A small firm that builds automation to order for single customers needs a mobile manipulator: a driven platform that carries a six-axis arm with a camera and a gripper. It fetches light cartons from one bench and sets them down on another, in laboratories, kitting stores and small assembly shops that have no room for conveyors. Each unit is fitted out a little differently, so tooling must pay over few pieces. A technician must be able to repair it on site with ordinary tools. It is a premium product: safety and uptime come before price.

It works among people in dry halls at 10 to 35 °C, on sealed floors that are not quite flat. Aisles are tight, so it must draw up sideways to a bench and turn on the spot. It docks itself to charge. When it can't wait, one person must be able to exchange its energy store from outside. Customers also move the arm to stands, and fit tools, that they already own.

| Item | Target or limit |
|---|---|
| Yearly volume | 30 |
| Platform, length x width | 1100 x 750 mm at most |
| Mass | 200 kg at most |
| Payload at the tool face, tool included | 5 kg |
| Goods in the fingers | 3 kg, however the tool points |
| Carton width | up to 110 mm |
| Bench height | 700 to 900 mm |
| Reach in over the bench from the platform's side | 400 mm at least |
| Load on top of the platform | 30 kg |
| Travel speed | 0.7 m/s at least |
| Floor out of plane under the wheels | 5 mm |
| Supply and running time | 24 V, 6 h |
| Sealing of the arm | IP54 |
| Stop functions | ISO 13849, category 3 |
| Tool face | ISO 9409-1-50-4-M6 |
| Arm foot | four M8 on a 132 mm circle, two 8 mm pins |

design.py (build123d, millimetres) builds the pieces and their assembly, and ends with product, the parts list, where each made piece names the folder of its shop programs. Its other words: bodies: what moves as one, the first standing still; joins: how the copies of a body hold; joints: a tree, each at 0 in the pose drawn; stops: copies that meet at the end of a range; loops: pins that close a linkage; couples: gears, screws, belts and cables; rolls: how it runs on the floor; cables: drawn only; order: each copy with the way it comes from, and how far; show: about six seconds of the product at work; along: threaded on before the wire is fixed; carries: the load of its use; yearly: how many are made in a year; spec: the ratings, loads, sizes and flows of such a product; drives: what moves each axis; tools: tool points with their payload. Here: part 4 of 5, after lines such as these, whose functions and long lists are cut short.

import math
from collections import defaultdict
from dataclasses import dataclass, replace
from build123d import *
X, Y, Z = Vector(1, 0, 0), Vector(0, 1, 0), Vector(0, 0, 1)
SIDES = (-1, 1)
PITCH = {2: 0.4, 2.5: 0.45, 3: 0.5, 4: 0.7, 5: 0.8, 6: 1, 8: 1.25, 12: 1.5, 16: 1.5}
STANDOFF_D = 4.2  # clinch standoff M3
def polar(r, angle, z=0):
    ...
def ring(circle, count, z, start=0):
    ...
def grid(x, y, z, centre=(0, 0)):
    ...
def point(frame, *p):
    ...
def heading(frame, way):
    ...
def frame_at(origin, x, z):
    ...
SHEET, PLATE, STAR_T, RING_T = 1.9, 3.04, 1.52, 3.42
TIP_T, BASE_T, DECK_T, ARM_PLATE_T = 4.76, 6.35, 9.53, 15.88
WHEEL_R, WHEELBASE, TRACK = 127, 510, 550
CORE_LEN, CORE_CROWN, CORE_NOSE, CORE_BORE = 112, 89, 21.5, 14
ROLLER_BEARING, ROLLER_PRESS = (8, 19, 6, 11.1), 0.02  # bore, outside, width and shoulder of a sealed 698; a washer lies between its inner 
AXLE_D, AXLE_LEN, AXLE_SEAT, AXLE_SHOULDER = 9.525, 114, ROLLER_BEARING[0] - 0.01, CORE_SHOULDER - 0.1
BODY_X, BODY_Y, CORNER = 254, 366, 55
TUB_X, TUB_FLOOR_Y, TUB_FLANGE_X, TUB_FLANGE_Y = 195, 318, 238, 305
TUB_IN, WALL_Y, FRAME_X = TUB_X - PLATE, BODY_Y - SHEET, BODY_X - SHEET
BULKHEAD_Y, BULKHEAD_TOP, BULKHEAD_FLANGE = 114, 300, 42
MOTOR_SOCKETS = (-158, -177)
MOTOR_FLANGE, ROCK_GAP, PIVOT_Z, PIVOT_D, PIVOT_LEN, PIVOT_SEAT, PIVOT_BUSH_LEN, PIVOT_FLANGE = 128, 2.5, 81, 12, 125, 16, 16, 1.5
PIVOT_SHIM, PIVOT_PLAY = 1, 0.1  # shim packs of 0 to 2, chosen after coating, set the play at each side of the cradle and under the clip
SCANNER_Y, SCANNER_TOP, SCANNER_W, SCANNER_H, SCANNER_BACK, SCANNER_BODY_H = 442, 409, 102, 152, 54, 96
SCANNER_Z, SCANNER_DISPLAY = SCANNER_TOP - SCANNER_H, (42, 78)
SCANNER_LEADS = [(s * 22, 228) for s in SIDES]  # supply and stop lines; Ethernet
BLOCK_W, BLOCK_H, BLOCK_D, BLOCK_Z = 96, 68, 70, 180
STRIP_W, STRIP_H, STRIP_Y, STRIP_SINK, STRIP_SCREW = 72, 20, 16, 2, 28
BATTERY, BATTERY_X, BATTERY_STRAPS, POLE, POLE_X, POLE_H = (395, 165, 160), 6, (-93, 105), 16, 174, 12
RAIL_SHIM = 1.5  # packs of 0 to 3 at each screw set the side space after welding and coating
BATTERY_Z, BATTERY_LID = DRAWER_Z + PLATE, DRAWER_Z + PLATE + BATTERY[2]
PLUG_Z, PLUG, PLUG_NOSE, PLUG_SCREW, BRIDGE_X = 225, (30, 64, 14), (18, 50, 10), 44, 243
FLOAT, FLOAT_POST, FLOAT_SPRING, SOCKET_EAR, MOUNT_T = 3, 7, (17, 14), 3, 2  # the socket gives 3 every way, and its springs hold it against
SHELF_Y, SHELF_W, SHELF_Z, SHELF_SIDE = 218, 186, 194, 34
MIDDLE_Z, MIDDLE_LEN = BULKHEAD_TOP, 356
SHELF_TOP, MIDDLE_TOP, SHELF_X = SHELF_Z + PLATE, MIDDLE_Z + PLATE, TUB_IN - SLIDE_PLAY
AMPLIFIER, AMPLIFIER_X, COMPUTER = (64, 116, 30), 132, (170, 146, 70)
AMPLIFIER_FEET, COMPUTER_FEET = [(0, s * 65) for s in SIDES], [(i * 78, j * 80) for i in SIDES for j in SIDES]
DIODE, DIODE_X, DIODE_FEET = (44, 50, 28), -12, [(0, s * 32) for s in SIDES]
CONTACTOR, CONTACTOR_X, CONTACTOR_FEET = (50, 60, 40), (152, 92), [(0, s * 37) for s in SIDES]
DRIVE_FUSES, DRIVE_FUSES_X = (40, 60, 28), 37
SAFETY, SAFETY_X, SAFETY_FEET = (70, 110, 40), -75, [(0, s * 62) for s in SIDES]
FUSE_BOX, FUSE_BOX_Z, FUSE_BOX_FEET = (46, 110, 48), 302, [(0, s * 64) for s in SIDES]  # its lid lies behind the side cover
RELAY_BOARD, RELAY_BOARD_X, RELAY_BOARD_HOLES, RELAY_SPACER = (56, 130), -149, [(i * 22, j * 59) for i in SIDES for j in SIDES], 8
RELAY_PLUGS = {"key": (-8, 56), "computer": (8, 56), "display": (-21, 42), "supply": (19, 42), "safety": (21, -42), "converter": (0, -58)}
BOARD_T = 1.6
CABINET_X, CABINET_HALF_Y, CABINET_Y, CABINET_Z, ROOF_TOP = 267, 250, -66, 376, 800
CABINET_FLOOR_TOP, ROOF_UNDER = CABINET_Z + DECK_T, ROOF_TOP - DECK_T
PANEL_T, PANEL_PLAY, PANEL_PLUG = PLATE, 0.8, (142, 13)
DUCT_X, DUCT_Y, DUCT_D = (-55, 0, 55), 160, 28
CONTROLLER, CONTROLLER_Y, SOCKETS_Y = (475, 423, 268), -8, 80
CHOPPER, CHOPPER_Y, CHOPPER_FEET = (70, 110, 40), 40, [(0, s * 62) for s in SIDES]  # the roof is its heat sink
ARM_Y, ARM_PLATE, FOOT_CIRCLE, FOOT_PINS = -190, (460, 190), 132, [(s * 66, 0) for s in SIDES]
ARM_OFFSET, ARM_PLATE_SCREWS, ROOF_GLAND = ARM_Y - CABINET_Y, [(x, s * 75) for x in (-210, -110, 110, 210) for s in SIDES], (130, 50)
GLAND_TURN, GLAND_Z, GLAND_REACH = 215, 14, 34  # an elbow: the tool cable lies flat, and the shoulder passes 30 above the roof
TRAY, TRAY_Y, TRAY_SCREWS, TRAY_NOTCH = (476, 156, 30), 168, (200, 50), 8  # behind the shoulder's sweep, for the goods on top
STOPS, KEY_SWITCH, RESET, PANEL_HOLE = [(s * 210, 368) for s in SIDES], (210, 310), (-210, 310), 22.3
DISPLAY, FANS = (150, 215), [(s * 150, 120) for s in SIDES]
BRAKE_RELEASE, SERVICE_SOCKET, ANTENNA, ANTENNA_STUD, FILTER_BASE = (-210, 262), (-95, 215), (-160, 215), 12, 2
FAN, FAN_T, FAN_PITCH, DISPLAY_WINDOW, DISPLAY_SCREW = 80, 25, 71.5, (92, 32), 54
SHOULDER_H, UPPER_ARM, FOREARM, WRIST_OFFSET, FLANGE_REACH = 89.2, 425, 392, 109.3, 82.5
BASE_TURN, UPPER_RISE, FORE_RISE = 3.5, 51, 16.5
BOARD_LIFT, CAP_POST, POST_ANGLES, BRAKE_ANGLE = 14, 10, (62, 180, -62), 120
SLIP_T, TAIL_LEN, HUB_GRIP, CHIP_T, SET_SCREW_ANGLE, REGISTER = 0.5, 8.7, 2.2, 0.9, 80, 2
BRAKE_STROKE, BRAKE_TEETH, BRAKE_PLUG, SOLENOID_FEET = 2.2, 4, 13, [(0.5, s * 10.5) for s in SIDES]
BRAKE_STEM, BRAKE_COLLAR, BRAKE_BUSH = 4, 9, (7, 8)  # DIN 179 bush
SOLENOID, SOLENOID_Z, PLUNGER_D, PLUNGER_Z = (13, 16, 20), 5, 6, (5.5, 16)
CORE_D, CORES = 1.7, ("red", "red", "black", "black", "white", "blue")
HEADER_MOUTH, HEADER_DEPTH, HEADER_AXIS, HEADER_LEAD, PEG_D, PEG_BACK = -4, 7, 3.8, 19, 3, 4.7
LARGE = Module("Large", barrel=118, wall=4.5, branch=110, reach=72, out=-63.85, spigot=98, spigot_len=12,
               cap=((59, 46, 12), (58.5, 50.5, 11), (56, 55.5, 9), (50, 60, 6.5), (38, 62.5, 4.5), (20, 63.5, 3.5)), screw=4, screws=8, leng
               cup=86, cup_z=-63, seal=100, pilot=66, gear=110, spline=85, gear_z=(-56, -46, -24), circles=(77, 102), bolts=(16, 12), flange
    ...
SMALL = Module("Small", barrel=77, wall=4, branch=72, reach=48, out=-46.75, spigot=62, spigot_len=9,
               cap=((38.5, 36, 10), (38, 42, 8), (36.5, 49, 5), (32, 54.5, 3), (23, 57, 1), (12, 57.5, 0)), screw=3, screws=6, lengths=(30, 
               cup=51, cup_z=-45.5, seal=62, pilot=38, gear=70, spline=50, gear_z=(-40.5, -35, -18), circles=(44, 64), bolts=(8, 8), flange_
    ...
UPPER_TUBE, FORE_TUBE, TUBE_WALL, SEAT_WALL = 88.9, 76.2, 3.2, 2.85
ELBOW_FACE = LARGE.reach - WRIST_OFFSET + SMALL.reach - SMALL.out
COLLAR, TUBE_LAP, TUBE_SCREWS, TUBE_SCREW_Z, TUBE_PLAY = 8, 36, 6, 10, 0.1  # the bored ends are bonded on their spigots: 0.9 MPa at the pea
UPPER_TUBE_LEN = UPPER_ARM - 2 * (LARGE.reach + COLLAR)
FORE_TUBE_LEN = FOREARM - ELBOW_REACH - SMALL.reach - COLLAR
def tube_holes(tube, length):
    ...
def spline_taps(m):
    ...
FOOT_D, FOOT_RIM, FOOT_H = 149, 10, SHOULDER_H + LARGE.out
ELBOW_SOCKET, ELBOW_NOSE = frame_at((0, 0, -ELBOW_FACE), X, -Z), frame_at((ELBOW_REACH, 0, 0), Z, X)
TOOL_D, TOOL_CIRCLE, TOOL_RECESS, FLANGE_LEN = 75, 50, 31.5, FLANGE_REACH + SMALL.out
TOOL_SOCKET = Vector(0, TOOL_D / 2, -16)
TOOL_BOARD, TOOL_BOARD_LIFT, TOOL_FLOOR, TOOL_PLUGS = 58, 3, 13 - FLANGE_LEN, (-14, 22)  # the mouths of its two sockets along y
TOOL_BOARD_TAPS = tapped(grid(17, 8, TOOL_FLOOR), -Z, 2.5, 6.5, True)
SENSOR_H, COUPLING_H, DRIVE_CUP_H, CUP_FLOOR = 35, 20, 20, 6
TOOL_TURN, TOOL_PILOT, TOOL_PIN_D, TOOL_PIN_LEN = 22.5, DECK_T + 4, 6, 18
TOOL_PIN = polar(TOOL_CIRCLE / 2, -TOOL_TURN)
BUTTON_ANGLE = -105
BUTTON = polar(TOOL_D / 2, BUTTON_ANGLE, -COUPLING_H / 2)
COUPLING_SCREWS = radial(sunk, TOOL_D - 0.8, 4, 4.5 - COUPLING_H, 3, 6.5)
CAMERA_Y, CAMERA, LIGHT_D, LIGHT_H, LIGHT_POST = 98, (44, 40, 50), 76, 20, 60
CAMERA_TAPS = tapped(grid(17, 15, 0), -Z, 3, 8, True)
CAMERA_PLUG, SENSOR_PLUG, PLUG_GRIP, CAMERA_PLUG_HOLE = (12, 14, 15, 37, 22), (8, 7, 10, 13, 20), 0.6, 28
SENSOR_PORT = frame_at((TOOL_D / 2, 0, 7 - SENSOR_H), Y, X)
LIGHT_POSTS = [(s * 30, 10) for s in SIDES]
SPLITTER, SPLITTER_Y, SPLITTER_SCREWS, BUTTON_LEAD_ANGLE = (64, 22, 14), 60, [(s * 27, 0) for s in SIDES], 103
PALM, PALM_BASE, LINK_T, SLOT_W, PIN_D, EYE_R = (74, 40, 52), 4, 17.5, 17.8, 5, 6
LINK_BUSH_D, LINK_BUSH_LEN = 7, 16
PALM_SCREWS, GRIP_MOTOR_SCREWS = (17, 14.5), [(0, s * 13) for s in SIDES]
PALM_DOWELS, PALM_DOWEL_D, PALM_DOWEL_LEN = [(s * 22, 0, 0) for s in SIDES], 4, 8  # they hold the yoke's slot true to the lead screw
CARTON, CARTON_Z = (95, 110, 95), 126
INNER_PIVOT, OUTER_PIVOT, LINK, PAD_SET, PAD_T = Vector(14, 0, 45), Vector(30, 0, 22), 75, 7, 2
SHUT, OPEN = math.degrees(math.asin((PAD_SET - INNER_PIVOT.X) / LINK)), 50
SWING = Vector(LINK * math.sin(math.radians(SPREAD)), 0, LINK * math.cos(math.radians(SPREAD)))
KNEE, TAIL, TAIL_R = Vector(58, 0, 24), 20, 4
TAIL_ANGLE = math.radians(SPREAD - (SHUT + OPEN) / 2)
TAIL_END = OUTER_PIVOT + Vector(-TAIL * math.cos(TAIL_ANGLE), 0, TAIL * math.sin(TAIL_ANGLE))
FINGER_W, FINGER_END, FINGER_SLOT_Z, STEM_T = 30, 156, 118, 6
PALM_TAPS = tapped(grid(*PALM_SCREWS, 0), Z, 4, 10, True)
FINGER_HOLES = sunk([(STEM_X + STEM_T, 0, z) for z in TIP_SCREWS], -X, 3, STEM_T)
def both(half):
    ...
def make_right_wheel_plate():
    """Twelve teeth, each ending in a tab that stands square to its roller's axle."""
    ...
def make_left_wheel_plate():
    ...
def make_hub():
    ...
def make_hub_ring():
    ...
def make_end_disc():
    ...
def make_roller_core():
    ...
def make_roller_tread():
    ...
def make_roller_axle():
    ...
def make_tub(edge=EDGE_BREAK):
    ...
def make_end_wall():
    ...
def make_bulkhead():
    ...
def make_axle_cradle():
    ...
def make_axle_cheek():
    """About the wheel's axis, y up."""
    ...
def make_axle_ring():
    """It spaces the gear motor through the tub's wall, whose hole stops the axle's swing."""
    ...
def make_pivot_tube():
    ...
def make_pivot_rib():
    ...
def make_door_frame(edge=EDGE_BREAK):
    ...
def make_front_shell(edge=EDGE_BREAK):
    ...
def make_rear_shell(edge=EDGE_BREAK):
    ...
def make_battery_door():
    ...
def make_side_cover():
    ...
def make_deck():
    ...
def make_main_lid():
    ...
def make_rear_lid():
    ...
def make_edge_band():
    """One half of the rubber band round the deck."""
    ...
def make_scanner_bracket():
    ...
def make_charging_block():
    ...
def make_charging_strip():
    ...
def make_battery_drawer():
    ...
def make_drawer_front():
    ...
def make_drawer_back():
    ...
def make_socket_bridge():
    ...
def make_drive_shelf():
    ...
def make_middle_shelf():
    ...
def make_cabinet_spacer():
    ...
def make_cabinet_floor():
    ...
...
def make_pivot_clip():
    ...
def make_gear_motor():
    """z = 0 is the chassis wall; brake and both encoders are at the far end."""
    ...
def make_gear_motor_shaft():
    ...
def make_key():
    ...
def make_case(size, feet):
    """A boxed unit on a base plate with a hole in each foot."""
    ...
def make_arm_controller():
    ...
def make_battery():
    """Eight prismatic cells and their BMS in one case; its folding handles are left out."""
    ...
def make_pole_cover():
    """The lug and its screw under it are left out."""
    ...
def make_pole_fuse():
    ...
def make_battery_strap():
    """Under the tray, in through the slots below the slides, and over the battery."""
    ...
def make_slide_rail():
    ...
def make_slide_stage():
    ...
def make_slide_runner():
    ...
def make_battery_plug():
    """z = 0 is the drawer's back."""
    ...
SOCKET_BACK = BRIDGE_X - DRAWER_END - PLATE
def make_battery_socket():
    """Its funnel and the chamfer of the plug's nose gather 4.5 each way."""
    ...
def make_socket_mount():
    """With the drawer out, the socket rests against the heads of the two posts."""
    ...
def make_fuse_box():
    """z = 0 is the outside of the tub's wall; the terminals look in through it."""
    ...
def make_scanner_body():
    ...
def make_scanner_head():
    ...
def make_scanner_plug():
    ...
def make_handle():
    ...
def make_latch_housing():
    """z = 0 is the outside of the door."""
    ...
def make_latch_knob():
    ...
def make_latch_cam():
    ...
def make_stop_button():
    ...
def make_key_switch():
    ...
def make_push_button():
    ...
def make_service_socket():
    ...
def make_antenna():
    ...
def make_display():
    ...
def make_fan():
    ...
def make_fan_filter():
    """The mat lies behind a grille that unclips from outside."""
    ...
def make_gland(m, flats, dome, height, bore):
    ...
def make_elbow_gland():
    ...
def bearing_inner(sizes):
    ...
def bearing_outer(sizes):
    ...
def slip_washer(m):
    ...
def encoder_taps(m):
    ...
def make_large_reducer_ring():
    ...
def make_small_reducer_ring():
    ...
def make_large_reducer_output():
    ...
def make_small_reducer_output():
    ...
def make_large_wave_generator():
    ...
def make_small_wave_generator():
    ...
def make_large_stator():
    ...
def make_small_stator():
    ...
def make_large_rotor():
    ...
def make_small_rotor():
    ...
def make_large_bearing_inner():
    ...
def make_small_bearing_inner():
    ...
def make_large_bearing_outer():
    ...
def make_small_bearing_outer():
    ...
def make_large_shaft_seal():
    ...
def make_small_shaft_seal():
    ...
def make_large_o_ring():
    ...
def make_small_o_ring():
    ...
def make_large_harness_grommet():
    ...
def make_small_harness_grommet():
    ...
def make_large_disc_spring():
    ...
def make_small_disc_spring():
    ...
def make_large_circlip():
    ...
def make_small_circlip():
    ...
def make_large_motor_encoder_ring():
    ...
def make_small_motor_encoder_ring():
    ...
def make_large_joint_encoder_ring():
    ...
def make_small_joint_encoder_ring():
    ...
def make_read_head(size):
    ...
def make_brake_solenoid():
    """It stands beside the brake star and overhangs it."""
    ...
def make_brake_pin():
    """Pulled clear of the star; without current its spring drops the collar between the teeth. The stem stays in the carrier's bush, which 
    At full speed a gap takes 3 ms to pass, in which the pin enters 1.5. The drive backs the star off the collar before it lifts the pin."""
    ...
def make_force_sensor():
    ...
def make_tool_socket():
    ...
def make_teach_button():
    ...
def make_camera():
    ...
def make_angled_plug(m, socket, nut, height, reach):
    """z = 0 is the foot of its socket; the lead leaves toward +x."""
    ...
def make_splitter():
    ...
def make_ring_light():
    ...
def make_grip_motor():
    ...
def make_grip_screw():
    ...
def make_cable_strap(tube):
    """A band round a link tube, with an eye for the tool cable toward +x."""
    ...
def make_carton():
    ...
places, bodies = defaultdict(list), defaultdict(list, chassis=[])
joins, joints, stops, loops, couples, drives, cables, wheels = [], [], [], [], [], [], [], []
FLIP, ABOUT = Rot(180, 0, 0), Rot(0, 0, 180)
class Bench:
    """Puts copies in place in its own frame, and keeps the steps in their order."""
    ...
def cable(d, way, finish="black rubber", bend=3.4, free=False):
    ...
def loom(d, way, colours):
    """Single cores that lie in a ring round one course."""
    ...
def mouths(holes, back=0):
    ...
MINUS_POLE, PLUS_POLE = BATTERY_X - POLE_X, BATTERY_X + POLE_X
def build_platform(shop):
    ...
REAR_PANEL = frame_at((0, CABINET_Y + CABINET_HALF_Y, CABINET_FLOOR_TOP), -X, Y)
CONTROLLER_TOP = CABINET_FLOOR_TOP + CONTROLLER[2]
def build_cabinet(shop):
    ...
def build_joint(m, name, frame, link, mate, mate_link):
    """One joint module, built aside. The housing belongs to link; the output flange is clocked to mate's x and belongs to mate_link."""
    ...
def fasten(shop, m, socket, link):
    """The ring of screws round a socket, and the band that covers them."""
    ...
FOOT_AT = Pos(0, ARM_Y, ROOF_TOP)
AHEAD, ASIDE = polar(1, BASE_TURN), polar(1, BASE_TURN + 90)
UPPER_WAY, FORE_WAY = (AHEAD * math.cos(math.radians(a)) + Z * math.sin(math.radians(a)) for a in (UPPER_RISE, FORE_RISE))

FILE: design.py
BASE = frame_at(FOOT_AT.position + Z * SHOULDER_H, -ASIDE, Z)
SHOULDER = frame_at(BASE.position - ASIDE * (LARGE.reach - LARGE.out), UPPER_WAY, -ASIDE)
ELBOW = frame_at(SHOULDER.position + UPPER_WAY * UPPER_ARM, -UPPER_WAY, -ASIDE)
BULB = frame_at(ELBOW.position + ASIDE * (ELBOW_FACE - LARGE.out), FORE_WAY, ASIDE)
WRIST_1 = frame_at(BULB.position + FORE_WAY * FOREARM, -FORE_WAY, ASIDE)
WRIST_2 = frame_at(WRIST_1.position - ASIDE * (SMALL.reach - SMALL.out), ASIDE, -AHEAD)
WRIST_3 = frame_at(WRIST_2.position + AHEAD * (SMALL.reach - SMALL.out), -AHEAD, Z)
HAND = frame_at(WRIST_3.position + Z * SMALL.out, AHEAD, Z)
PLATE_Z = -FLANGE_LEN - SENSOR_H - DECK_T
GRIPPER = HAND * Pos(0, 0, PLATE_Z - COUPLING_H - DRIVE_CUP_H) * FLIP
# name: module, frame, the housing's link, the socket that takes the output, its link, the axis, the controller's angle as drawn
ARM = {"base": (LARGE, BASE, "shoulder", FOOT_AT * Pos(0, 0, FOOT_H), "chassis", Z, BASE_TURN),
       "shoulder": (LARGE, SHOULDER, "upper arm", BASE * LARGE.socket, "shoulder", ASIDE, -UPPER_RISE),
       "elbow": (LARGE, ELBOW, "upper arm", BULB * ELBOW_SOCKET, "forearm", ASIDE, UPPER_RISE - FORE_RISE),
       "wrist 1": (SMALL, WRIST_1, "forearm", WRIST_2 * SMALL.socket, "wrist link 1", ASIDE, FORE_RISE - 90),
       "wrist 2": (SMALL, WRIST_2, "wrist link 1", WRIST_3 * SMALL.socket, "wrist link 2", AHEAD, -90),
       "wrist 3": (SMALL, WRIST_3, "wrist link 2", HAND, "hand", -Z, 0)}
LINKS = ["chassis", "shoulder", "upper arm", "forearm", "wrist link 1", "wrist link 2", "hand"]
UPPER_STRAPS = [SHOULDER * LARGE.socket * Pos(0, 0, z) * Rot(0, 0, angle) for z, angle in ((55, 180), (222, 215))]
FORE_STRAPS = [BULB * ELBOW_NOSE * Pos(0, 0, z) * Rot(0, 0, 50) for z in (40, 238)]


def build_arm(shop):
    shop.put("Foot", FOOT_AT)
    shop.at(FOOT_AT).screws("Cap", 8, 35, ring(FOOT_CIRCLE, 4, FOOT_RIM, 45), Z)
    made = {}
    for (name, (m, frame, link, mate, mate_link, axis, angle)), on, moves in zip(ARM.items(), LINKS, LINKS[1:]):
        # The bare arm's range; the controller narrows it for the cabinet, the folded elbow and the tool cable
        shop.at(body=on).joint(name, moves, at=frame.position, axis=axis, range=[-360 - angle, 360 - angle])
        made[name] = build_joint(m, name, frame, link, mate, mate_link)
        couples[-1]["ratio"] *= round(axis.dot(heading(frame, Z))) * (1 if link == on else -1)

    def plug_in(name, group, socket, m, link, sign):
        shop.bring(name, group, heading(socket, Z) * sign, 40)
        fasten(shop, m, socket, link)

    for name in ("base", "shoulder"):
        plug_in(f"{name} joint", made[name], ARM[name][3], LARGE, ARM[name][4], 1)
    upper = Bench("upper arm", SHOULDER * LARGE.socket * Pos(0, 0, COLLAR))
    tube = upper.put("Upper arm tube")
    upper.put("Large collar", Pos(0, 0, -COLLAR), -Z, glue=tube)
    upper.put("Large collar", Pos(0, 0, UPPER_TUBE_LEN + COLLAR) * FLIP, glue=tube)
    upper.sunk_screws(3, 8, tube_holes(UPPER_TUBE, UPPER_TUBE_LEN))
    plug_in("upper arm tube", upper, SHOULDER * LARGE.socket, LARGE, "upper arm", 1)
    plug_in("elbow joint", made["elbow"], ELBOW * LARGE.socket, LARGE, "upper arm", -1)
    fore = Bench("forearm", BULB)
    nose = fore.at(ELBOW_NOSE)
    tube = nose.put("Forearm tube", glue=fore.put("Elbow"))
    nose.put("Small collar", Pos(0, 0, FORE_TUBE_LEN + COLLAR) * FLIP, glue=tube)
    nose.sunk_screws(3, 8, tube_holes(FORE_TUBE, FORE_TUBE_LEN))
    plug_in("forearm tube", fore, BULB * ELBOW_SOCKET, LARGE, "forearm", -1)
    for name in ("wrist 1", "wrist 2", "wrist 3"):
        plug_in(f"{name} joint", made[name], ARM[name][1] * SMALL.socket, SMALL, ARM[name][2], -1)
    hand, posts = Bench("hand", HAND), mouths(TOOL_BOARD_TAPS)
    hand.put("Tool flange")
    hand.put_all("Tool socket", [TOOL_SOCKET], Y)
    hand.put_all("Tool board spacer", posts, Z)
    hand.put("Tool board", Pos(0, 0, TOOL_FLOOR + TOOL_BOARD_LIFT))
    hand.screws("Cap", 2.5, 10, [p + Z * (TOOL_BOARD_LIFT + BOARD_T) for p in posts], Z)
    shop.at(HAND).bring("tool flange", hand, -Z, 40)
    fasten(shop, SMALL, HAND, "hand")
    for name, link, straps in (("Upper arm", "upper arm", UPPER_STRAPS), ("Forearm", "forearm", FORE_STRAPS)):
        shop.steps.append({"put": [shop.at(body=link).copy(f"{name} strap", where, tie=f"{name} tube-1") for where in straps], "in_place": "tied"})


def build_tool(shop):
    sensor = shop.at(HAND * Pos(0, 0, -FLANGE_LEN), "hand")
    sensor.put("Force sensor", way=-Z)
    sensor.screws("Cap", 6, 20, ring(TOOL_CIRCLE, 4, -10, 45), -Z)
    under = shop.at(HAND * Pos(0, 0, PLATE_Z), "hand")
    eye = under.aside()
    eye.put_all("Tool pin", [TOOL_PIN + Z * (DECK_T - TOOL_PIN_LEN) / 2], Z, press=eye.put("Camera plate"))
    lens = eye.at(Pos(0, CAMERA_Y))
    lens.put("Camera", way=-Z)
    lens.screws("Sunk", 3, 16, mouths(CAMERA_TAPS, DECK_T), Z)
    lens.put_all("Light post", LIGHT_POSTS, -Z)
    lens.put("Ring light", Pos(0, 0, -LIGHT_POST), -Z)
    lens.screws("Cap", 4, 12, [(x, y, -LIGHT_POST - 4) for x, y in LIGHT_POSTS], -Z)
    splitter = eye.at(Pos(0, SPLITTER_Y, DECK_T))
    splitter.put("Splitter")
    splitter.screws("Cap", 3, 20, [(x, y, SPLITTER[2]) for x, y in SPLITTER_SCREWS], Z)
    under.bring("camera", eye, -Z, 30)
    under.put("Coupling", way=-Z)
    under.screws("Cap", 6, 25, ring(TOOL_CIRCLE, 4, -5, TOOL_TURN), -Z)
    under.put("Camera plug", frame_at(Y * CAMERA_Y, -Y, Z), travel=15)
    sensor.at(SENSOR_PORT).put("Sensor plug", travel=15)
    under.put_all("Teach button", [BUTTON], polar(1, BUTTON_ANGLE))
    hand = Bench("hand", GRIPPER)
    hand.put_all("Palm dowel", [Vector(p) + Z * (PALM_BASE - PALM_DOWEL_LEN) for p in PALM_DOWELS], Z, press=hand.put("Drive cup"))
    motor = hand.step([hand.copy("Grip motor"), hand.at(body="grip screw").copy("Grip screw")], -Z, 80)
    hand.screws("Sunk", 3, 10, GRIP_MOTOR_SCREWS, Z)
    palm = hand.put("Palm")
    hand.screws("Cap", 4, 12, mouths(PALM_TAPS, CUP_FLOOR), -Z)
    yoke = hand.at(body="yoke").put("Yoke", Pos(0, 0, TAIL_END.Z))
    hand.joint("grip screw", "grip screw")
    hand.joint("grip", "yoke", "slide", (0, 0, TAIL_END.Z), after={"carton": 90}, range=[round(TAIL * (math.sin(math.radians(s * (OPEN - SHUT) / 2)) - math.sin(TAIL_ANGLE)), 2) for s in SIDES])
    couples.append({"follows": "grip screw", "drive": "grip", "ratio": -360 / PITCH[6], "between": [motor[1], yoke]})
    drives.append({"joint": "grip", "by": motor, "rated": 500, "peak": 950, "speed": 12})
    for name, half in (("outer", hand), ("inner", hand.at(ABOUT))):
        crank, follower, finger = (f"{name} finger{part}" for part in (" crank", " link", ""))
        for body, piece, pivot, way in ((crank, "Outer link", OUTER_PIVOT, X), (follower, "Inner link", INNER_PIVOT, Z)):
            link = half.aside(body=body)
            link.put_all("Link bush", [pivot, pivot + SWING], Y, 25, press=link.put(piece))
            half.bring(body, link, way, 60)
        half.put_all("Palm pin", [p - Y * PALM[1] / 2 for p in (INNER_PIVOT, OUTER_PIVOT)], Y, 50, press=palm)
        tip = half.aside(body=finger)
        knuckle = tip.put("Finger")
        tip.put("Finger pad", way=-X, glue=tip.put("Fingertip", way=-X))
        tip.screws("Sunk", 3, 10, mouths(FINGER_HOLES), X)
        half.bring(finger, tip, Z, 60)
        half.at(body=finger).put_all("Finger pin", [p + SWING - Y * FINGER_W / 2 for p in (INNER_PIVOT, OUTER_PIVOT)], Y, 35, press=knuckle)
        half.joint(crank, crank, at=OUTER_PIVOT, axis=Y)
        half.joint(follower, follower, at=INNER_PIVOT, axis=Y)
        half.at(body=crank).joint(finger, finger, at=OUTER_PIVOT + SWING, axis=Y)
        across = list(heading(half.frame, Y))
        loops.append({"between": [follower, finger], "at": list(point(half.frame, *(INNER_PIVOT + SWING))), "axis": across})
        loops.append({"between": ["yoke", crank], "type": "slot", "at": list(point(half.frame, *TAIL_END)), "axis": across, "along": list(heading(half.frame, X))})
    under.bring("gripper", hand, -Z, 40)
    under.sunk_screws(3, 10, COUPLING_SCREWS)
    held = shop.at(GRIPPER, "hand")
    held.at(body="carton").put("Carton", Pos(0, 8, CARTON_Z), travel=90)
    held.joint("carton", "carton", "slide", (0, 0, CARTON_Z), range=[0, 90], comes_out=True, holds_by=["Finger pad-1", "Carton-1"])  # it is loose once the fingers open
    box = shop.at(Pos(0, CABINET_Y))
    box.put("Roof tray", Pos(0, TRAY_Y, ROOF_TOP))
    box.screws("Sunk", 4, 12, grid(*TRAY_SCREWS, ROOF_TOP + PLATE, (0, TRAY_Y)), Z)


def harness(m, frame, link):
    """The two legs of the harness in a joint: from its plug down the hollow shaft, and from its plug out through the branch."""
    joint, level, contact = Bench(link, frame), m.board_z + BOARD_T + HEADER_AXIS, Y * (HEADER_MOUTH - HEADER_DEPTH)
    to_shaft, to_branch = (joint.at(header * Pos(0, 0, level)) for header in m.headers)
    return (to_shaft.way(contact, Y * HEADER_LEAD) + joint.way(Z * (m.tube_top + 9.5), Z * m.top),
            to_branch.way(contact) + joint.way(m.drop + Z * level, m.drop, (m.barrel / 2, 0, 0), X * (m.reach + 2)))

def lay_arm_cables(shop):
    base, shoulder, elbow, wrist_1, wrist_2, wrist_3 = (harness(*row[:3]) for row in ARM.values())
    hand, bulb, over = Bench("hand", HAND), Bench("forearm", BULB), CONTROLLER_TOP + 55
    card, chopper = TOOL_FLOOR + TOOL_BOARD_LIFT + BOARD_T, ROOF_UNDER - CHOPPER[2]
    for way in (shop.way((25, SOCKETS_Y, CONTROLLER_TOP), (25, SOCKETS_Y, chopper)),
                shop.way((0, 0, chopper), (0, 0, over), (0, ARM_Y, over), (0, ARM_Y, ROOF_TOP)) + base[0][::-1],
                base[1] + shoulder[0][::-1],
                shoulder[1] + elbow[1][::-1],
                elbow[0] + bulb.way((0, 0, -ELBOW_FACE), (0, 0, 0)) + wrist_1[1][::-1],
                wrist_1[0] + wrist_2[1][::-1],
                wrist_2[0] + wrist_3[1][::-1],
                wrist_3[0] + hand.way((0, 0, 6), (0, 1.5, card + HEADER_AXIS), (0, TOOL_PLUGS[0] - HEADER_DEPTH, card + HEADER_AXIS))):
        loom(CORE_D, way, CORES)
    cable(3, hand.way((0, TOOL_PLUGS[1], TOOL_SOCKET.Z), TOOL_SOCKET - Y * 6))
    for m, frame, link, *_ in ARM.values():
        joint, under = Bench(link, frame), m.lead_at + Z * (m.board_z - 3)
        loom(m.lead[3], joint.way(m.lead_at + Z * (m.stack[1] + 4.5), under, under + polar(*m.motor_plug[::-1])), ("orange",) * 3)
        coil_end = SOLENOID_Z + SOLENOID[2] - 1
        cable(1.2, joint.at(m.brake).way((0, SOLENOID[1] / 2, coil_end), (0, BRAKE_PLUG, coil_end), (0, BRAKE_PLUG, BOARD_LIFT + BOARD_T)), "red plastic")
    # The tool cable: from the controller through the roof, along the arm in its ties, and in a loop to the splitter.
    upper = [("upper arm", point(where, UPPER_TUBE / 2 + 6, 0, z)) for where, z in zip(sorted(UPPER_STRAPS * 2, key=lambda w: w.position.Z), (-18, 20, -20, 18))]
    fore = [("forearm", point(where, FORE_TUBE / 2 + 6, 0, z)) for where, z in zip(sorted(FORE_STRAPS * 2, key=lambda w: w.position.Z), (-25, 20, -20, 18))]
    gland = Pos(ROOF_GLAND[0], ROOF_GLAND[1] + CABINET_Y, ROOF_TOP) * Rot(0, 0, GLAND_TURN)
    x, y, _ = gland.position
    cable(7, shop.way((x, SOCKETS_Y, CONTROLLER_TOP), (x, SOCKETS_Y, over), (x, y, over), (x, y, ROOF_TOP - 8)), "#a4a8ae plastic")
    coil = shop.at(gland).way((GLAND_REACH, 0, GLAND_Z), (120, 0, GLAND_Z)) + shop.at(FOOT_AT).way(*(polar(90, angle, GLAND_Z) for angle in range(95, 360, 42)), (90, 30, GLAND_Z))
    upper.insert(2, ("upper arm", point(UPPER_STRAPS[1], 72, 0, -90)))
    plate = hand.at(Pos(0, 0, PLATE_Z))
    port, lid, cup = DECK_T + SPLITTER[2] / 2, DECK_T + SPLITTER[2], 12 - COUPLING_H - DRIVE_CUP_H
    cable(7, coil + Bench("shoulder", BASE).way((-20, 92, -12), (55, 66, 40))
          + upper + Bench("upper arm", ELBOW).way((48, -76, -76)) + bulb.way((-14, -80, 0)) + fore + Bench("forearm", WRIST_1).way((0, 35, 80), (10, -45, 115))
          + plate.way((-20, 230, -20), (-16, 150, port), (-16, SPLITTER_Y + SPLITTER[1] / 2, port)), "#a4a8ae plastic", free=True)
    height, reach = CAMERA_PLUG[3:]
    cable(4, plate.way((0, SPLITTER_Y, lid), (0, SPLITTER_Y, height), (0, CAMERA_Y - reach, height)), bend=3.2)  # camera
    cable(4, plate.way((0, SPLITTER_Y, DECK_T), (0, SPLITTER_Y, cup), (0, 18, cup)))  # grip motor
    x, reach = TOOL_D / 2 + SENSOR_PLUG[3], SENSOR_PLUG[4]
    cable(3, plate.way((SPLITTER[0] / 2, SPLITTER_Y - 5, port), (x, SPLITTER_Y - 5, port), (x, reach, port)))  # force sensor
    cable(2, plate.way((8, SPLITTER_Y + 4, DECK_T), (8, SPLITTER_Y + 4, -LIGHT_POST)))  # ring light
    round_motor = [polar(23, angle, z) for angle, z in ((BUTTON_ANGLE, BUTTON.Z - 1), (-150, -16), (160, -22), (BUTTON_LEAD_ANGLE, cup))]
    loom(1.2, plate.way(polar(TOOL_D / 2 - 6, BUTTON_ANGLE, BUTTON.Z + 1), *round_motor, *(polar(SPLITTER_Y, BUTTON_LEAD_ANGLE, z) for z in (cup, DECK_T))), ("black", "black"))  # teach button


def lay_cables(shop):
    def lead(d, *spots, finish="black rubber"):
        cable(d, shop.way(*spots), finish)

    def relay(name, z):
        x, y = RELAY_PLUGS[name]
        return (x + RELAY_BOARD_X, y, MIDDLE_Z + RELAY_SPACER + BOARD_T), (x + RELAY_BOARD_X, y, z)

    def drop(x, y, *heights):
        return [(x, y, z) for z in heights]

    def to_controller(x, z):
        return *drop(x, DUCT_Y, z, CONTROLLER_TOP + 29), *drop(x, SOCKETS_Y, CONTROLLER_TOP + 29, CONTROLLER_TOP)

    lug, cover, plug_top, safety_y = BATTERY_LID + 8, POLE / 2 + 2, PLUG_Z + PLUG[0] / 2, SAFETY[1] / 2
    amplifier_top, computer_top = SHELF_TOP + AMPLIFIER[2], SHELF_TOP + COMPUTER[2]
    links = [TUB_IN, *(x - face for x in CONTACTOR_X for face in both(CONTACTOR[0] / 2)), DRIVE_FUSES_X + DRIVE_FUSES[0] / 2]
    lead(7, (MINUS_POLE + cover, 0, lug), (-130, 0, lug), (-50, -22, lug), *drop(217, -22, lug, plug_top))
    lead(7, (PLUS_POLE + cover, 22, lug), *drop(217, 22, lug, plug_top), finish="red plastic")
    for j, finish in zip(SIDES, ("black rubber", "red plastic")):
        lead(7, *drop(230, 22 * j, plug_top - PLUG[0], 184), *drop(230, 84 * j, 184, 290), (230, j * FUSE_BOX[1] / 2, 290), finish=finish)  # a loop that lets the socket float
        for start, end in zip(links[::2], links[1::2]):
            lead(7, (start, 10 * j, 316), (end, 10 * j, 316), finish=finish)
        x, y = 156 + 6 * j, -42 - 6 * j
        lead(7, (TUB_IN, y, 312), (x, y, 312), (x, y - 70, 312), *drop(46 + 6 * j, y - 164, 312, computer_top), finish=finish)  # converter
        z, x, y = BLOCK_Z + j * STRIP_Y, DIODE_X - 5 * j, 47 + 3 * j
        lead(4, (0, STRIP_SINK - BODY_Y - BLOCK_D, z), (0, -324 - 4 * j, z), (x, -324 - 4 * j, 314), (x, -DIODE[1] / 2, 314), finish=finish)  # charging
        lead(4, (x, DIODE[1] / 2, 311), (x, y, 311), (TUB_IN, y, 311), finish=finish)
        axle = shop.at(body="rear axle") if j > 0 else shop
        for i in SIDES:
            x, socket_y, edge = i * AMPLIFIER_X, j * (WHEELBASE / 2 + 42), j * (SHELF_Y + AMPLIFIER[1] / 2)
            lead(8, (DRIVE_FUSES_X + 10 * i, j * DRIVE_FUSES[1] / 2, 322), (DRIVE_FUSES_X + 10 * i, j * 118, 322), *drop(x, j * 175, 322, amplifier_top))
            out, end = SAFETY_X + 13.5 + 3.5 * i, i * (AMPLIFIER_X - 17)
            lead(4, (out, j * safety_y, 310), *drop(out, j * 130, 310, SHELF_TOP + 16), *((end, j * y, SHELF_TOP + 16) for y in (130, SHELF_Y - AMPLIFIER[1] / 2)))  # torque off and brake release
            out, end, gap = SAFETY_X - 13.5 + 3.5 * i, i * (TUB_X + MOTOR_SOCKETS[1]), j * (BULKHEAD_Y + SHELF_Y - SHELF_W / 2) / 2
            cable(5, shop.way((out, j * safety_y, 310), *drop(out, gap, 310, 275), (end, gap, 170)) + axle.way((end, gap, WHEEL_R), (end, j * WHEELBASE - socket_y, WHEEL_R)), "yellow plastic")  # safety encoder
            for d, z, off, y in zip((8, 5), MOTOR_SOCKETS, (12, -12), (330, 342)):  # motor and brake; encoder
                way = shop.way((x + i * off, edge, SHELF_TOP + 16), (x + i * off, j * y, SHELF_TOP + 16)) + axle.way((i * (TUB_X + z), j * y, WHEEL_R), (i * (TUB_X + z), socket_y, WHEEL_R))
                cable(d, way, "orange plastic" if d > 5 else "green plastic")
        lead(4, *drop(-AMPLIFIER_X, j * 262, amplifier_top, 280), *drop(AMPLIFIER_X, j * 262, 280, amplifier_top))  # CAN
        end = shop.at(ABOUT) if j > 0 else shop
        (x, z), (data_x, _) = SCANNER_LEADS
        cable(5, shop.way((SAFETY_X - 25, j * safety_y, 312), (SAFETY_X - 25, j * 200, 312))
              + end.way(*drop(x, -305, 324, z + 50), (x, -325, z), (x, -BODY_Y - 39, z), (x - 42, -BODY_Y - 36, z - 4), (x - 48, -BODY_Y - 8, z - 58), (x - 48, -BODY_Y - 54, z - 58),
                        (x - 48, -BODY_Y - 48, SCANNER_Z - 8), (1 - SCANNER_W / 2, -BODY_Y - 48, SCANNER_Z - 8)), bend=3.2)
        start = drop(-data_x, 280, computer_top, 295) if j > 0 else [*drop(-65, 170, computer_top, 285), (-115.5, 170, 285), (-115.5, 125, 312), (-115.5, -70, 312), (-115.5, -125, 336)]
        cable(4.5, shop.way(*start) + end.way(*drop(data_x, -340, start[-1][2], z), *drop(data_x, -BODY_Y - 40, z, SCANNER_Z - 14)), "blue plastic", 3.2)  # Ethernet
    lead(4, *drop(60, 235, computer_top, 290), *drop(AMPLIFIER_X, 235, 290, amplifier_top))  # CAN
    lead(4, *drop(-AMPLIFIER_X - 22, 225, amplifier_top, 312), (-184, 120, 312), (-184, -120, 312), *drop(-AMPLIFIER_X - 22, -225, 312, amplifier_top))  # CAN
    lead(8, *drop(DUCT_X[2], -170, computer_top, 337), *to_controller(DUCT_X[2], 337))  # 48 V
    lead(3, (TUB_IN, -50, 321), (82, -50, 321), (64, -50, 329.5), (SAFETY_X + SAFETY[0] / 2, -50, 329.5))  # the brakes' release supply
    lead(4, (TUB_IN, 36, 320), (165, 36, 320), (140, 66, 329), (0, 66, 329), (-30, 66, 344), (-112, 66, 344), *relay("supply", 344)[::-1])
    lead(3, *relay("converter", 343), *drop(-40, -190, 343, computer_top))
    lead(3, *relay("safety", 329), (SAFETY_X - SAFETY[0] / 2, RELAY_PLUGS["safety"][1], 329))
    lead(5, *relay("computer", 344.5), (-141, 130, 344.5), *drop(-70, 200, 334, computer_top))
    for k, x in enumerate(CONTACTOR_X):  # coil and mirror contact
        out, y = SAFETY_X + 15 + 10 * k, 8 * k - 76
        lead(3, (out, -safety_y, 329), (out, y, 329), (x, y, 329), (x, -CONTACTOR[1] / 2, 329))
    lead(5, *to_controller(DUCT_X[1], computer_top), finish="blue plastic")  # Ethernet
    lead(4, (DUCT_X[0] + 9, safety_y, 334), *to_controller(DUCT_X[0] + 9, 334))  # the arm's stop input
    for k, (spot, depth) in enumerate(((STOPS[1], 42), (STOPS[0], 42), (RESET, 40))):
        back, x, y = point(REAR_PANEL, *spot, PANEL_T - depth), DUCT_X[0] + 4.5 * (k - 1), 46 + 8 * k
        lead(4, (x, safety_y, 334), *drop(x, DUCT_Y, 334, CONTROLLER_TOP + 16), (x, y, CONTROLLER_TOP + 16), (back.X, y, back.Z), back)
    back, x = point(REAR_PANEL, *KEY_SWITCH, PANEL_T - 40), DUCT_X[0] - 9
    lead(4, *relay("key", 340), *drop(x, DUCT_Y, 336, CONTROLLER_TOP + 16), (x, 105, CONTROLLER_TOP + 16), (back.X, 105, back.Z), back)
    back = point(REAR_PANEL, DISPLAY[0] - DISPLAY_SCREW - 6, DISPLAY[1], -14)
    lead(4, *relay("display", 331), (-168, 110, 331), (DUCT_X[0] - 3, DUCT_Y + 7, 333), (DUCT_X[0] - 3, back.Y, back.Z), back)
    back, x = point(REAR_PANEL, BRAKE_RELEASE[0] + PANEL_HOLE / 2, BRAKE_RELEASE[1], -15), DUCT_X[0] + 3
    lead(3, (x, safety_y, 329), (x, DUCT_Y + 7, 329), (x, back.Y, back.Z), back)
    back = point(REAR_PANEL, SERVICE_SOCKET[0], SERVICE_SOCKET[1] - PANEL_HOLE / 2, -12)
    lead(5, *drop(DUCT_X[1] + 5, DUCT_Y + 6, computer_top, 420), (back.X, back.Y, 540), back, finish="blue plastic")
    back = point(REAR_PANEL, *ANTENNA, PANEL_T - ANTENNA_STUD)
    lead(3, (DUCT_X[1] - 5, DUCT_Y - 4, computer_top), (DUCT_X[1] - 5, DUCT_Y - 7, back.Z), (back.X, DUCT_Y - 7, back.Z), back)  # coaxial
    for x, z in FANS:
        rim = point(REAR_PANEL, x, z + FAN / 2, 3 - FAN_T)
        lead(3, *drop(rim.X, 125, CONTROLLER_TOP, CONTROLLER_TOP + 14), (rim.X, rim.Y, CONTROLLER_TOP + 14), rim)


shop = Bench("chassis")
for build in (build_platform, build_cabinet, build_arm, build_tool, lay_cables, lay_arm_cables):
    build(shop)


def copies(name, piece):
    return [where * piece for where in places[name]]


if __name__ == "__main__":
    assembly = Compound(children=[
        *copies("Tub", make_tub()),  # Tub
        *copies("Clinch nut M5", make_clinch_nut(5)),  # Clinch nut M5
        *copies("Clinch nut M6", make_clinch_nut(6)),  # Clinch nut M6
        *copies("Bulkhead", make_bulkhead()),  # Bulkhead
        *copies("End wall", make_end_wall()),  # End wall
        *copies("Door frame", make_door_frame()),  # Door frame
        *copies("Clinch nut M4", make_clinch_nut(4)),  # Clinch nut M4
        *copies("Pivot rib", make_pivot_rib()),  # Pivot rib
        *copies("Socket bridge", make_socket_bridge()),  # Socket bridge
        *copies("Axle cradle", make_axle_cradle()),  # Axle cradle
        *copies("Axle cheek", make_axle_cheek()),  # Axle cheek
        *copies("Pivot tube", make_pivot_tube()),  # Pivot tube
        *copies("Pivot bush", make_pivot_bush()),  # Pivot bush
        *copies("Pivot pin", make_pivot_pin()),  # Pivot pin
        *copies("Pivot clip", make_pivot_clip()),  # Pivot clip
        *copies("Pivot shim", make_ring(18, PIVOT_D + 0.1, 0, PIVOT_SHIM)),  # Pivot shim
        *copies("Axle ring", make_axle_ring()),  # Axle ring
        *copies("Gear motor", make_gear_motor()),  # Gear motor
        *copies("Gear motor shaft", make_gear_motor_shaft()),  # Gear motor shaft
        *copies("Key", make_key()),  # Key
        *copies("Front shell", make_front_shell()),  # Front shell
        *copies("Clinch stud", make_ring(4, 0, 0, 12)),  # Clinch stud
        *copies("Nut M4", make_nut(4, 7, 3.2)),  # Nut M4
        *copies("Scanner gland", make_gland(12, 15, 16.8, 22, 6)),  # Scanner gland
        *copies("Gland nut", make_nut(12, 15, 2.8)),  # Gland nut
        *copies("Scanner bracket", make_scanner_bracket()),  # Scanner bracket
        *copies("Scanner body", make_scanner_body()),  # Scanner body
        *copies("Scanner head", make_scanner_head()),  # Scanner head
        *copies("Scanner plug", make_scanner_plug()),  # Scanner plug
        *copies("Rear shell", make_rear_shell()),  # Rear shell
        *copies("Grommet", make_grommet(10, 7, SHEET + PLATE)),  # Grommet
        *copies("Charging block", make_charging_block()),  # Charging block
        *copies("Charging strip", make_charging_strip()),  # Charging strip
        *copies("Drive shelf", make_drive_shelf()),  # Drive shelf
        *copies("Amplifier", make_case(AMPLIFIER, AMPLIFIER_FEET)),  # Amplifier
        *copies("Converter", make_case(COMPUTER, COMPUTER_FEET)),  # Converter
        *copies("Computer", make_case(COMPUTER, COMPUTER_FEET)),  # Computer
        *copies("Middle shelf", make_middle_shelf()),  # Middle shelf
        *copies("Clinch standoff", make_ring(STANDOFF_D, 3, 0, RELAY_SPACER)),  # Clinch standoff
        *copies("Contactor", make_case(CONTACTOR, CONTACTOR_FEET)),  # Contactor
        *copies("Drive fuse block", make_case(DRIVE_FUSES, CONTACTOR_FEET)),  # Drive fuse block
        *copies("Safety controller", make_case(SAFETY, SAFETY_FEET)),  # Safety controller
        *copies("Fuse box", make_fuse_box()),  # Fuse box
        *copies("Charging diode", make_case(DIODE, DIODE_FEET)),  # Charging diode
        *copies("Relay board", make_relay_board()),  # Relay board
        *copies("Battery drawer", make_battery_drawer()),  # Battery drawer
        *copies("Drawer front", make_drawer_front()),  # Drawer front
        *copies("Drawer back", make_drawer_back()),  # Drawer back
        *copies("Slide rail", make_slide_rail()),  # Slide rail
        *copies("Slide stage", make_slide_stage()),  # Slide stage
        *copies("Rail shim", make_ring(15, 5.3, 0, RAIL_SHIM)),  # Rail shim
        *copies("Slide runner", make_slide_runner()),  # Slide runner
        *copies("Battery plug", make_battery_plug()),  # Battery plug
        *copies("Battery socket", make_battery_socket()),  # Battery socket
        *copies("Socket mount", make_socket_mount()),  # Socket mount
        *copies("Socket spring", make_ring(*FLOAT_SPRING, 0, SOCKET_BACK - MOUNT_T - PLUG[2] - SOCKET_EAR)),  # Socket spring
        *copies("Battery", make_battery()),  # Battery
        *copies("Pole cover", make_pole_cover()),  # Pole cover
        *copies("Pole fuse", make_pole_fuse()),  # Pole fuse
        *copies("Battery strap", make_battery_strap()),  # Battery strap
        *copies("Side cover", make_side_cover()),  # Side cover
        *copies("Battery door", make_battery_door()),  # Battery door
        *copies("Handle", make_handle()),  # Handle
        *copies("Latch housing", make_latch_housing()),  # Latch housing
        *copies("Latch knob", make_latch_knob()),  # Latch knob
        *copies("Latch cam", make_latch_cam()),  # Latch cam
        *copies("Deck", make_deck()),  # Deck
        *copies("Main lid", make_main_lid()),  # Main lid
        *copies("Rear lid", make_rear_lid()),  # Rear lid
        *copies("Edge band", make_edge_band()),  # Edge band
        *copies("Cable sleeve", make_cable_sleeve()),  # Cable sleeve
        *copies("Hub", make_hub()),  # Hub
        *copies("Left wheel plate", make_left_wheel_plate()),  # Left wheel plate
        *copies("Hub ring", make_hub_ring()),  # Hub ring
        *copies("Roller core", make_roller_core()),  # Roller core
        *copies("Roller tread", make_roller_tread()),  # Roller tread
        *copies("Roller bearing outer", bearing_outer(ROLLER_BEARING)),  # Roller bearing outer
        *copies("Roller bearing inner", bearing_inner(ROLLER_BEARING)),  # Roller bearing inner
        *copies("Roller washer", make_ring(11, 8.1, 0, (AXLE_LEN - CORE_LEN) / 2)),  # Roller washer
        *copies("Roller axle", make_roller_axle()),  # Roller axle
        *copies("End disc", make_end_disc()),  # End disc
        *copies("Right wheel plate", make_right_wheel_plate()),  # Right wheel plate
        *copies("Cabinet spacer", make_cabinet_spacer()),  # Cabinet spacer
        *copies("Cabinet floor", make_cabinet_floor()),  # Cabinet floor
        *copies("Corner post", make_corner_post()),  # Corner post
        *copies("Arm controller", make_arm_controller()),  # Arm controller
        *copies("Shoulder screw", make_shoulder_screw()),  # Shoulder screw
        *copies("Braking chopper", make_case(CHOPPER, CHOPPER_FEET)),  # Braking chopper
        *copies("Side panel", make_side_panel()),  # Side panel
        *copies("Front panel", make_front_panel()),  # Front panel
        *copies("Panel plug", make_grommet(8, 0, PANEL_T)),  # Panel plug
        *copies("Rear panel", make_rear_panel()),  # Rear panel
        *copies("Stop button", make_stop_button()),  # Stop button
        *copies("Key switch", make_key_switch()),  # Key switch
        *copies("Reset button", make_push_button()),  # Reset button
        *copies("Brake release button", make_push_button()),  # Brake release button
        *copies("Service socket", make_service_socket()),  # Service socket
        *copies("Antenna", make_antenna()),  # Antenna
        *copies("Fan", make_fan()),  # Fan
        *copies("Fan filter", make_fan_filter()),  # Fan filter
        *copies("Display", make_display()),  # Display
        *copies("Service hatch", make_service_hatch()),  # Service hatch
        *copies("Roof", make_roof()),  # Roof
        *copies("Roof tray", make_roof_tray()),  # Roof tray
        *copies("Arm plate", make_arm_plate()),  # Arm plate
        *copies("Foot pin", make_dowel(8, 18)),  # Foot pin
        *copies("Gland", make_elbow_gland()),  # Gland
        *copies("Foot", make_foot()),  # Foot
        *copies("Large housing", make_large_housing()),  # Large housing
        *copies("Large carrier", make_large_carrier()),  # Large carrier
        *copies("Large stator", make_large_stator()),  # Large stator
        *copies("Large rotor shaft", make_large_rotor_shaft()),  # Large rotor shaft
        *copies("Large rotor", make_large_rotor()),  # Large rotor
        *copies("Large bearing inner", make_large_bearing_inner()),  # Large bearing inner
        *copies("Large bearing outer", make_large_bearing_outer()),  # Large bearing outer
        *copies("Large shield", make_large_shield()),  # Large shield
        *copies("Large reducer ring", make_large_reducer_ring()),  # Large reducer ring
        *copies("Large reducer output", make_large_reducer_output()),  # Large reducer output
        *copies("Large wave generator", make_large_wave_generator()),  # Large wave generator
        *copies("Large shaft seal", make_large_shaft_seal()),  # Large shaft seal
        *copies("Large output flange", make_large_output_flange()),  # Large output flange
        *copies("Large cable tube", make_large_cable_tube()),  # Large cable tube
        *copies("Large O ring", make_large_o_ring()),  # Large O ring
        *copies("Large brake star", make_large_brake_star()),  # Large brake star
        *copies("Large slip washer", slip_washer(LARGE)),  # Large slip washer
        *copies("Large disc spring", make_large_disc_spring()),  # Large disc spring
        *copies("Large circlip", make_large_circlip()),  # Large circlip
        *copies("Large motor encoder ring", make_large_motor_encoder_ring()),  # Large motor encoder ring
        *copies("Large encoder hub", make_large_encoder_hub()),  # Large encoder hub
        *copies("Large steady outer", bearing_outer(LARGE.steady)),  # Large steady outer
        *copies("Large steady inner", bearing_inner(LARGE.steady)),  # Large steady inner
        *copies("Brake solenoid", make_brake_solenoid()),  # Brake solenoid
        *copies("Brake pin", make_brake_pin()),  # Brake pin
        *copies("Brake bush", make_ring(BRAKE_BUSH[0] + 0.025, BRAKE_STEM, -BRAKE_BUSH[1], 0)),  # Brake bush
        *copies("Board spacer", make_hex_spacer(2.5, 4.5, BOARD_LIFT, 5)),  # Board spacer
        *copies("Large joint board", make_large_joint_board()),  # Large joint board
        *copies("Motor read head", make_read_head(4)),  # Motor read head
        *copies("Joint read head", make_read_head(5)),  # Joint read head
        *copies("Cap post", make_hex_spacer(2.5, 4.5, CAP_POST, 6)),  # Cap post
        *copies("Large joint encoder ring", make_large_joint_encoder_ring()),  # Large joint encoder ring
        *copies("Set screw", make_set_screw()),  # Set screw
        *copies("Large harness grommet", make_large_harness_grommet()),  # Large harness grommet
        *copies("Large gasket", make_large_gasket()),  # Large gasket
        *copies("Large cap", make_large_cap()),  # Large cap
        *copies("Small housing", make_small_housing()),  # Small housing
        *copies("Small carrier", make_small_carrier()),  # Small carrier
        *copies("Small stator", make_small_stator()),  # Small stator
        *copies("Small rotor shaft", make_small_rotor_shaft()),  # Small rotor shaft
        *copies("Small rotor", make_small_rotor()),  # Small rotor
        *copies("Small bearing inner", make_small_bearing_inner()),  # Small bearing inner
        *copies("Small bearing outer", make_small_bearing_outer()),  # Small bearing outer
        *copies("Small shield", make_small_shield()),  # Small shield
        *copies("Small reducer ring", make_small_reducer_ring()),  # Small reducer ring
        *copies("Small reducer output", make_small_reducer_output()),  # Small reducer output
        *copies("Small wave generator", make_small_wave_generator()),  # Small wave generator
        *copies("Small shaft seal", make_small_shaft_seal()),  # Small shaft seal
        *copies("Small output flange", make_small_output_flange()),  # Small output flange
        *copies("Small cable tube", make_small_cable_tube()),  # Small cable tube
        *copies("Small O ring", make_small_o_ring()),  # Small O ring
        *copies("Small brake star", make_small_brake_star()),  # Small brake star
        *copies("Small slip washer", slip_washer(SMALL)),  # Small slip washer
        *copies("Small disc spring", make_small_disc_spring()),  # Small disc spring
        *copies("Small circlip", make_small_circlip()),  # Small circlip
        *copies("Small motor encoder ring", make_small_motor_encoder_ring()),  # Small motor encoder ring
        *copies("Small encoder hub", make_small_encoder_hub()),  # Small encoder hub
        *copies("Small steady outer", bearing_outer(SMALL.steady)),  # Small steady outer
        *copies("Small steady inner", bearing_inner(SMALL.steady)),  # Small steady inner
        *copies("Small joint board", make_small_joint_board()),  # Small joint board
        *copies("Small joint encoder ring", make_small_joint_encoder_ring()),  # Small joint encoder ring
        *copies("Small harness grommet", make_small_harness_grommet()),  # Small harness grommet
        *copies("Small gasket", make_small_gasket()),  # Small gasket
        *copies("Small cap", make_small_cap()),  # Small cap
        *copies("Large band", make_large_band()),  # Large band
        *copies("Upper arm tube", make_upper_arm_tube()),  # Upper arm tube
        *copies("Large collar", make_large_collar()),  # Large collar
        *copies("Elbow", make_elbow()),  # Elbow
        *copies("Forearm tube", make_forearm_tube()),  # Forearm tube
        *copies("Small collar", make_small_collar()),  # Small collar
        *copies("Small band", make_small_band()),  # Small band
        *copies("Tool flange", make_tool_flange()),  # Tool flange
        *copies("Tool socket", make_tool_socket()),  # Tool socket
        *copies("Tool board", make_tool_board()),  # Tool board
        *copies("Tool board spacer", make_ring(5, 2.7, 0, TOOL_BOARD_LIFT)),  # Tool board spacer
        *copies("Upper arm strap", make_cable_strap(UPPER_TUBE)),  # Upper arm strap

        *copies("Forearm strap", make_cable_strap(FORE_TUBE)),  # Forearm strap
        *copies("Force sensor", make_force_sensor()),  # Force sensor
        *copies("Camera plate", make_camera_plate()),  # Camera plate
        *copies("Tool pin", make_dowel(TOOL_PIN_D, TOOL_PIN_LEN)),  # Tool pin
        *copies("Camera plug", make_angled_plug(*CAMERA_PLUG)),  # Camera plug
        *copies("Sensor plug", make_angled_plug(*SENSOR_PLUG)),  # Sensor plug
        *copies("Camera", make_camera()),  # Camera
        *copies("Light post", make_hex_spacer(4, 7, LIGHT_POST, 8)),  # Light post
        *copies("Ring light", make_ring_light()),  # Ring light
        *copies("Splitter", make_splitter()),  # Splitter
        *copies("Coupling", make_coupling()),  # Coupling
        *copies("Teach button", make_teach_button()),  # Teach button
        *copies("Drive cup", make_drive_cup()),  # Drive cup
        *copies("Grip motor", make_grip_motor()),  # Grip motor
        *copies("Grip screw", make_grip_screw()),  # Grip screw
        *copies("Palm dowel", make_dowel(PALM_DOWEL_D, PALM_DOWEL_LEN)),  # Palm dowel
        *copies("Palm", make_palm()),  # Palm
        *copies("Yoke", make_yoke()),  # Yoke
        *copies("Outer link", make_outer_link()),  # Outer link
        *copies("Link bush", make_ring(LINK_BUSH_D + 0.035, PIN_D + 0.04, *both(LINK_BUSH_LEN / 2))),  # Link bush
        *copies("Inner link", make_inner_link()),  # Inner link
        *copies("Palm pin", make_dowel(PIN_D, PALM[1])),  # Palm pin
        *copies("Finger", make_finger()),  # Finger
        *copies("Fingertip", make_fingertip()),  # Fingertip
        *copies("Finger pad", make_finger_pad()),  # Finger pad
        *copies("Finger pin", make_dowel(PIN_D, FINGER_W)),  # Finger pin
        *copies("Carton", make_carton()),  # Carton
        *copies("Cap screw M6x20", make_screw("Cap", 6, 20)),  # Cap screw M6x20
        *copies("Button screw M5x12", make_screw("Button", 5, 12)),  # Button screw M5x12
        *copies("Button screw M5x10", make_screw("Button", 5, 10)),  # Button screw M5x10
        *copies("Sunk screw M3x12", make_screw("Sunk", 3, 12)),  # Sunk screw M3x12
        *copies("Cap screw M5x16", make_screw("Cap", 5, 16)),  # Cap screw M5x16
        *copies("Button screw M4x8", make_screw("Button", 4, 8)),  # Button screw M4x8
        *copies("Cap screw M3x8", make_screw("Cap", 3, 8)),  # Cap screw M3x8
        *copies("Button screw M5x16", make_screw("Button", 5, 16)),  # Button screw M5x16
        *copies("Sunk screw M4x16", make_screw("Sunk", 4, 16)),  # Sunk screw M4x16
        *copies("Cap screw M8x20", make_screw("Cap", 8, 20)),  # Cap screw M8x20
        *copies("Cap screw M8x25", make_screw("Cap", 8, 25)),  # Cap screw M8x25
        *copies("Sunk screw M6x35", make_screw("Sunk", 6, 35)),  # Sunk screw M6x35
        *copies("Cap screw M4x20", make_screw("Cap", 4, 20)),  # Cap screw M4x20
        *copies("Sunk screw M8x25", make_screw("Sunk", 8, 25)),  # Sunk screw M8x25
        *copies("Cap screw M8x35", make_screw("Cap", 8, 35)),  # Cap screw M8x35
        *copies("Cap screw M4x35", make_screw("Cap", 4, 35)),  # Cap screw M4x35
        *copies("Cap screw M4x16", make_screw("Cap", 4, 16)),  # Cap screw M4x16
        *copies("Cap screw M2x5", make_screw("Cap", 2, 5)),  # Cap screw M2x5
        *copies("Cap screw M2.5x8", make_screw("Cap", 2.5, 8)),  # Cap screw M2.5x8
        *copies("Cap screw M3x30", make_screw("Cap", 3, 30)),  # Cap screw M3x30
        *copies("Cap screw M3x10", make_screw("Cap", 3, 10)),  # Cap screw M3x10
        *copies("Sunk screw M4x12", make_screw("Sunk", 4, 12)),  # Sunk screw M4x12
        *copies("Button screw M4x6", make_screw("Button", 4, 6)),  # Button screw M4x6
        *copies("Button screw M4x10", make_screw("Button", 4, 10)),  # Button screw M4x10
        *copies("Button screw M4x12", make_screw("Button", 4, 12)),  # Button screw M4x12
        *copies("Button screw M6x12", make_screw("Button", 6, 12)),  # Button screw M6x12
        *copies("Cap screw M2.5x10", make_screw("Cap", 2.5, 10)),  # Cap screw M2.5x10
        *copies("Cap screw M3x20", make_screw("Cap", 3, 20)),  # Cap screw M3x20
        *copies("Sunk screw M3x8", make_screw("Sunk", 3, 8)),  # Sunk screw M3x8
        *copies("Sunk screw M3x16", make_screw("Sunk", 3, 16)),  # Sunk screw M3x16
        *copies("Cap screw M4x12", make_screw("Cap", 4, 12)),  # Cap screw M4x12
        *copies("Cap screw M6x25", make_screw("Cap", 6, 25)),  # Cap screw M6x25
        *copies("Sunk screw M3x10", make_screw("Sunk", 3, 10)),  # Sunk screw M3x10
    ])


def thread(m, start, end, male=False):
    return {"male": male, "d": m, "pitch": PITCH[m], "from": list(start), "to": list(end)}


def threads(holes):
    return [thread(b.tap, b.at, b.at + b.way * b.tap_depth) for b in holes if b.tap]


def spacer_threads(m, length, stud):
    return [thread(m, Z * 0, -Z * stud, True), thread(m, Z * length, Z * (length - 3 * m))]


def plug_threads(plug, frame=Location(), male=False):
    """M8 x 1 and M12 x 1 to IEC 61076-2."""
    m, socket = plug[:2]
    return [{**thread(m, point(frame, 0, 0, socket - PLUG_GRIP * m - 2 * male), point(frame, 0, 0, socket), male), "pitch": 1}]


def made(material, finish, *names):
    return {name: {"folder": name.lower().replace(" ", "_"), "material": material, "finish": finish} for name in names}


def bought(what, material, finish, grams, **more):
    return {"bought": what, "material": material, "finish": finish, "grams": grams, **more}


def sized(*names):
    return [f"{m.name} {name}" for name in names for m in (LARGE, SMALL)]


def joint_parts(m, size, limits, bearing, steady, motor, grams):
    gear = f"high-torque hollow strain wave reducer size {size}, 101:1, with crossed-roller output bearing, " + "{} N m lasting, {} repeated, {} momentary".format(*limits)
    bearing = "thin-section ball bearing {}-2RZ, {} x {} x {}, with non-contact seals, greased for life".format(bearing, *m.bearing)
    steady = "thin-section ball bearing {} ZZ, {} x {} x {}".format(steady, *m.steady)
    parts = {"reducer ring": bought(gear, STEEL, "steel", grams[0]), "reducer output": bought(gear, STEEL, "steel", grams[1], threads=threads(spline_taps(m))),
             "wave generator": bought(gear, STEEL, "steel", grams[2]), "stator": bought(motor, "electrical steel M270-35A", "copper", grams[3]), "rotor": bought(motor, STEEL, "blackened steel", grams[4]),
             "bearing inner": bought(bearing, "bearing steel 100Cr6", "steel", grams[7]), "bearing outer": bought(bearing, "bearing steel 100Cr6", "steel", grams[8]),
             "shaft seal": bought(f"rotary lip seal {m.seal} x {m.gear}", "rubber NBR", "black rubber", m.gear // 15), "O ring": {"bought": f"ORING {m.pilot - 3}x1.5"},
             "steady inner": bought(steady, "bearing steel 100Cr6", "steel", 1), "steady outer": bought(steady, "bearing steel 100Cr6", "steel", 2),
             "disc spring": bought("disc spring {} x {} x {}".format(*m.disc) + f", {m.disc_free} high when free", "spring steel", "blackened steel", grams[5]),
             "harness grommet": bought(f"rubber cable bush for a bore of {m.tube_bore:.1f}", "rubber EPDM", "black rubber", round(m.tube / 50, 1)),
             "circlip": bought(f"circlip DIN 471 {m.tail} x {m.clip[1]}", "spring steel", "blackened steel", 1, flexible=True),
             "motor encoder ring": bought(f"reflective optical code ring {m.code_ring} x {m.hub} x 3, 12.5 lines a mm, with index", ALU, "aluminium", 3),
             "slip washer": bought(f"dry-running thrust washer {m.tail} x {m.slip} x {SLIP_T}, graphite bronze, friction 0.10 to 0.16", "phosphor bronze", "bronze", grams[6]),
             "joint encoder ring": bought(f"two-track nonius encoder ring {m.encoder}, 32 pole pairs, 19 bit, on a hub", STEEL, "blackened steel", 10, threads=threads(encoder_taps(m)))}
    return {f"{m.name} {name}": part for name, part in parts.items()}


ALU, SHEET_ALU, STEEL, POM = "aluminium 6061-T6", "aluminium 5052-H32", "alloy steel 42CrMo4", "acetal (POM)"
SILVER, GREY, BLUE, BLACK = "#c3c5c8 paint", "#7e8084 paint", "#a9c8e0 paint", "black anodised"
GEAR_MOTOR = "brushless servo gear motor 24 V 250 W, planetary gearbox 40:1 with reinforced bearings, spring brake, motor encoder and a separate sine-cosine safety encoder"
SCANNER = "safety laser scanner 270 degrees, 24 V 6 W"
BRAKE_UNIT = "open-frame pull solenoid 13 x 16 x 20, 48 V, 0.8 W holding after a 0.75 A pull-in, with a 2 N return spring and hardened pin"
GRIP_MOTOR = "brushless gear motor 24 V 30 W with driver, encoder and M6 lead screw"
DRAWER_SLIDE = "heavy-duty three-member over-travel ball-bearing drawer slide 53 x 19 x 470, travel 480, 90 kg a pair, runner detachable"
BATTERY_SOCKET = "blind-mate battery socket, two poles, 150 A, on a floating mount that gives 3 every way and presses with 60 N"
SEALED_BEARING = "ball bearing 698-2RS, 8 x 19 x 6"
LATCH = "quarter-turn wing latch with detent, clip-in"
pieces = {
    **made("mild steel S235", "dark grey paint", "Tub", "End wall", "Bulkhead", "Door frame", "Socket bridge", "Pivot rib", "Axle cradle", "Axle cheek", "Pivot tube",
           "Battery drawer", "Drawer front", "Drawer back"),
    **made("mild steel S235", "zinc steel", "Axle ring"),
    **made("mild steel S235", SILVER, "Scanner bracket"),
    **made("stainless steel 304", "stainless steel", "Right wheel plate", "Left wheel plate", *sized("cable tube")),
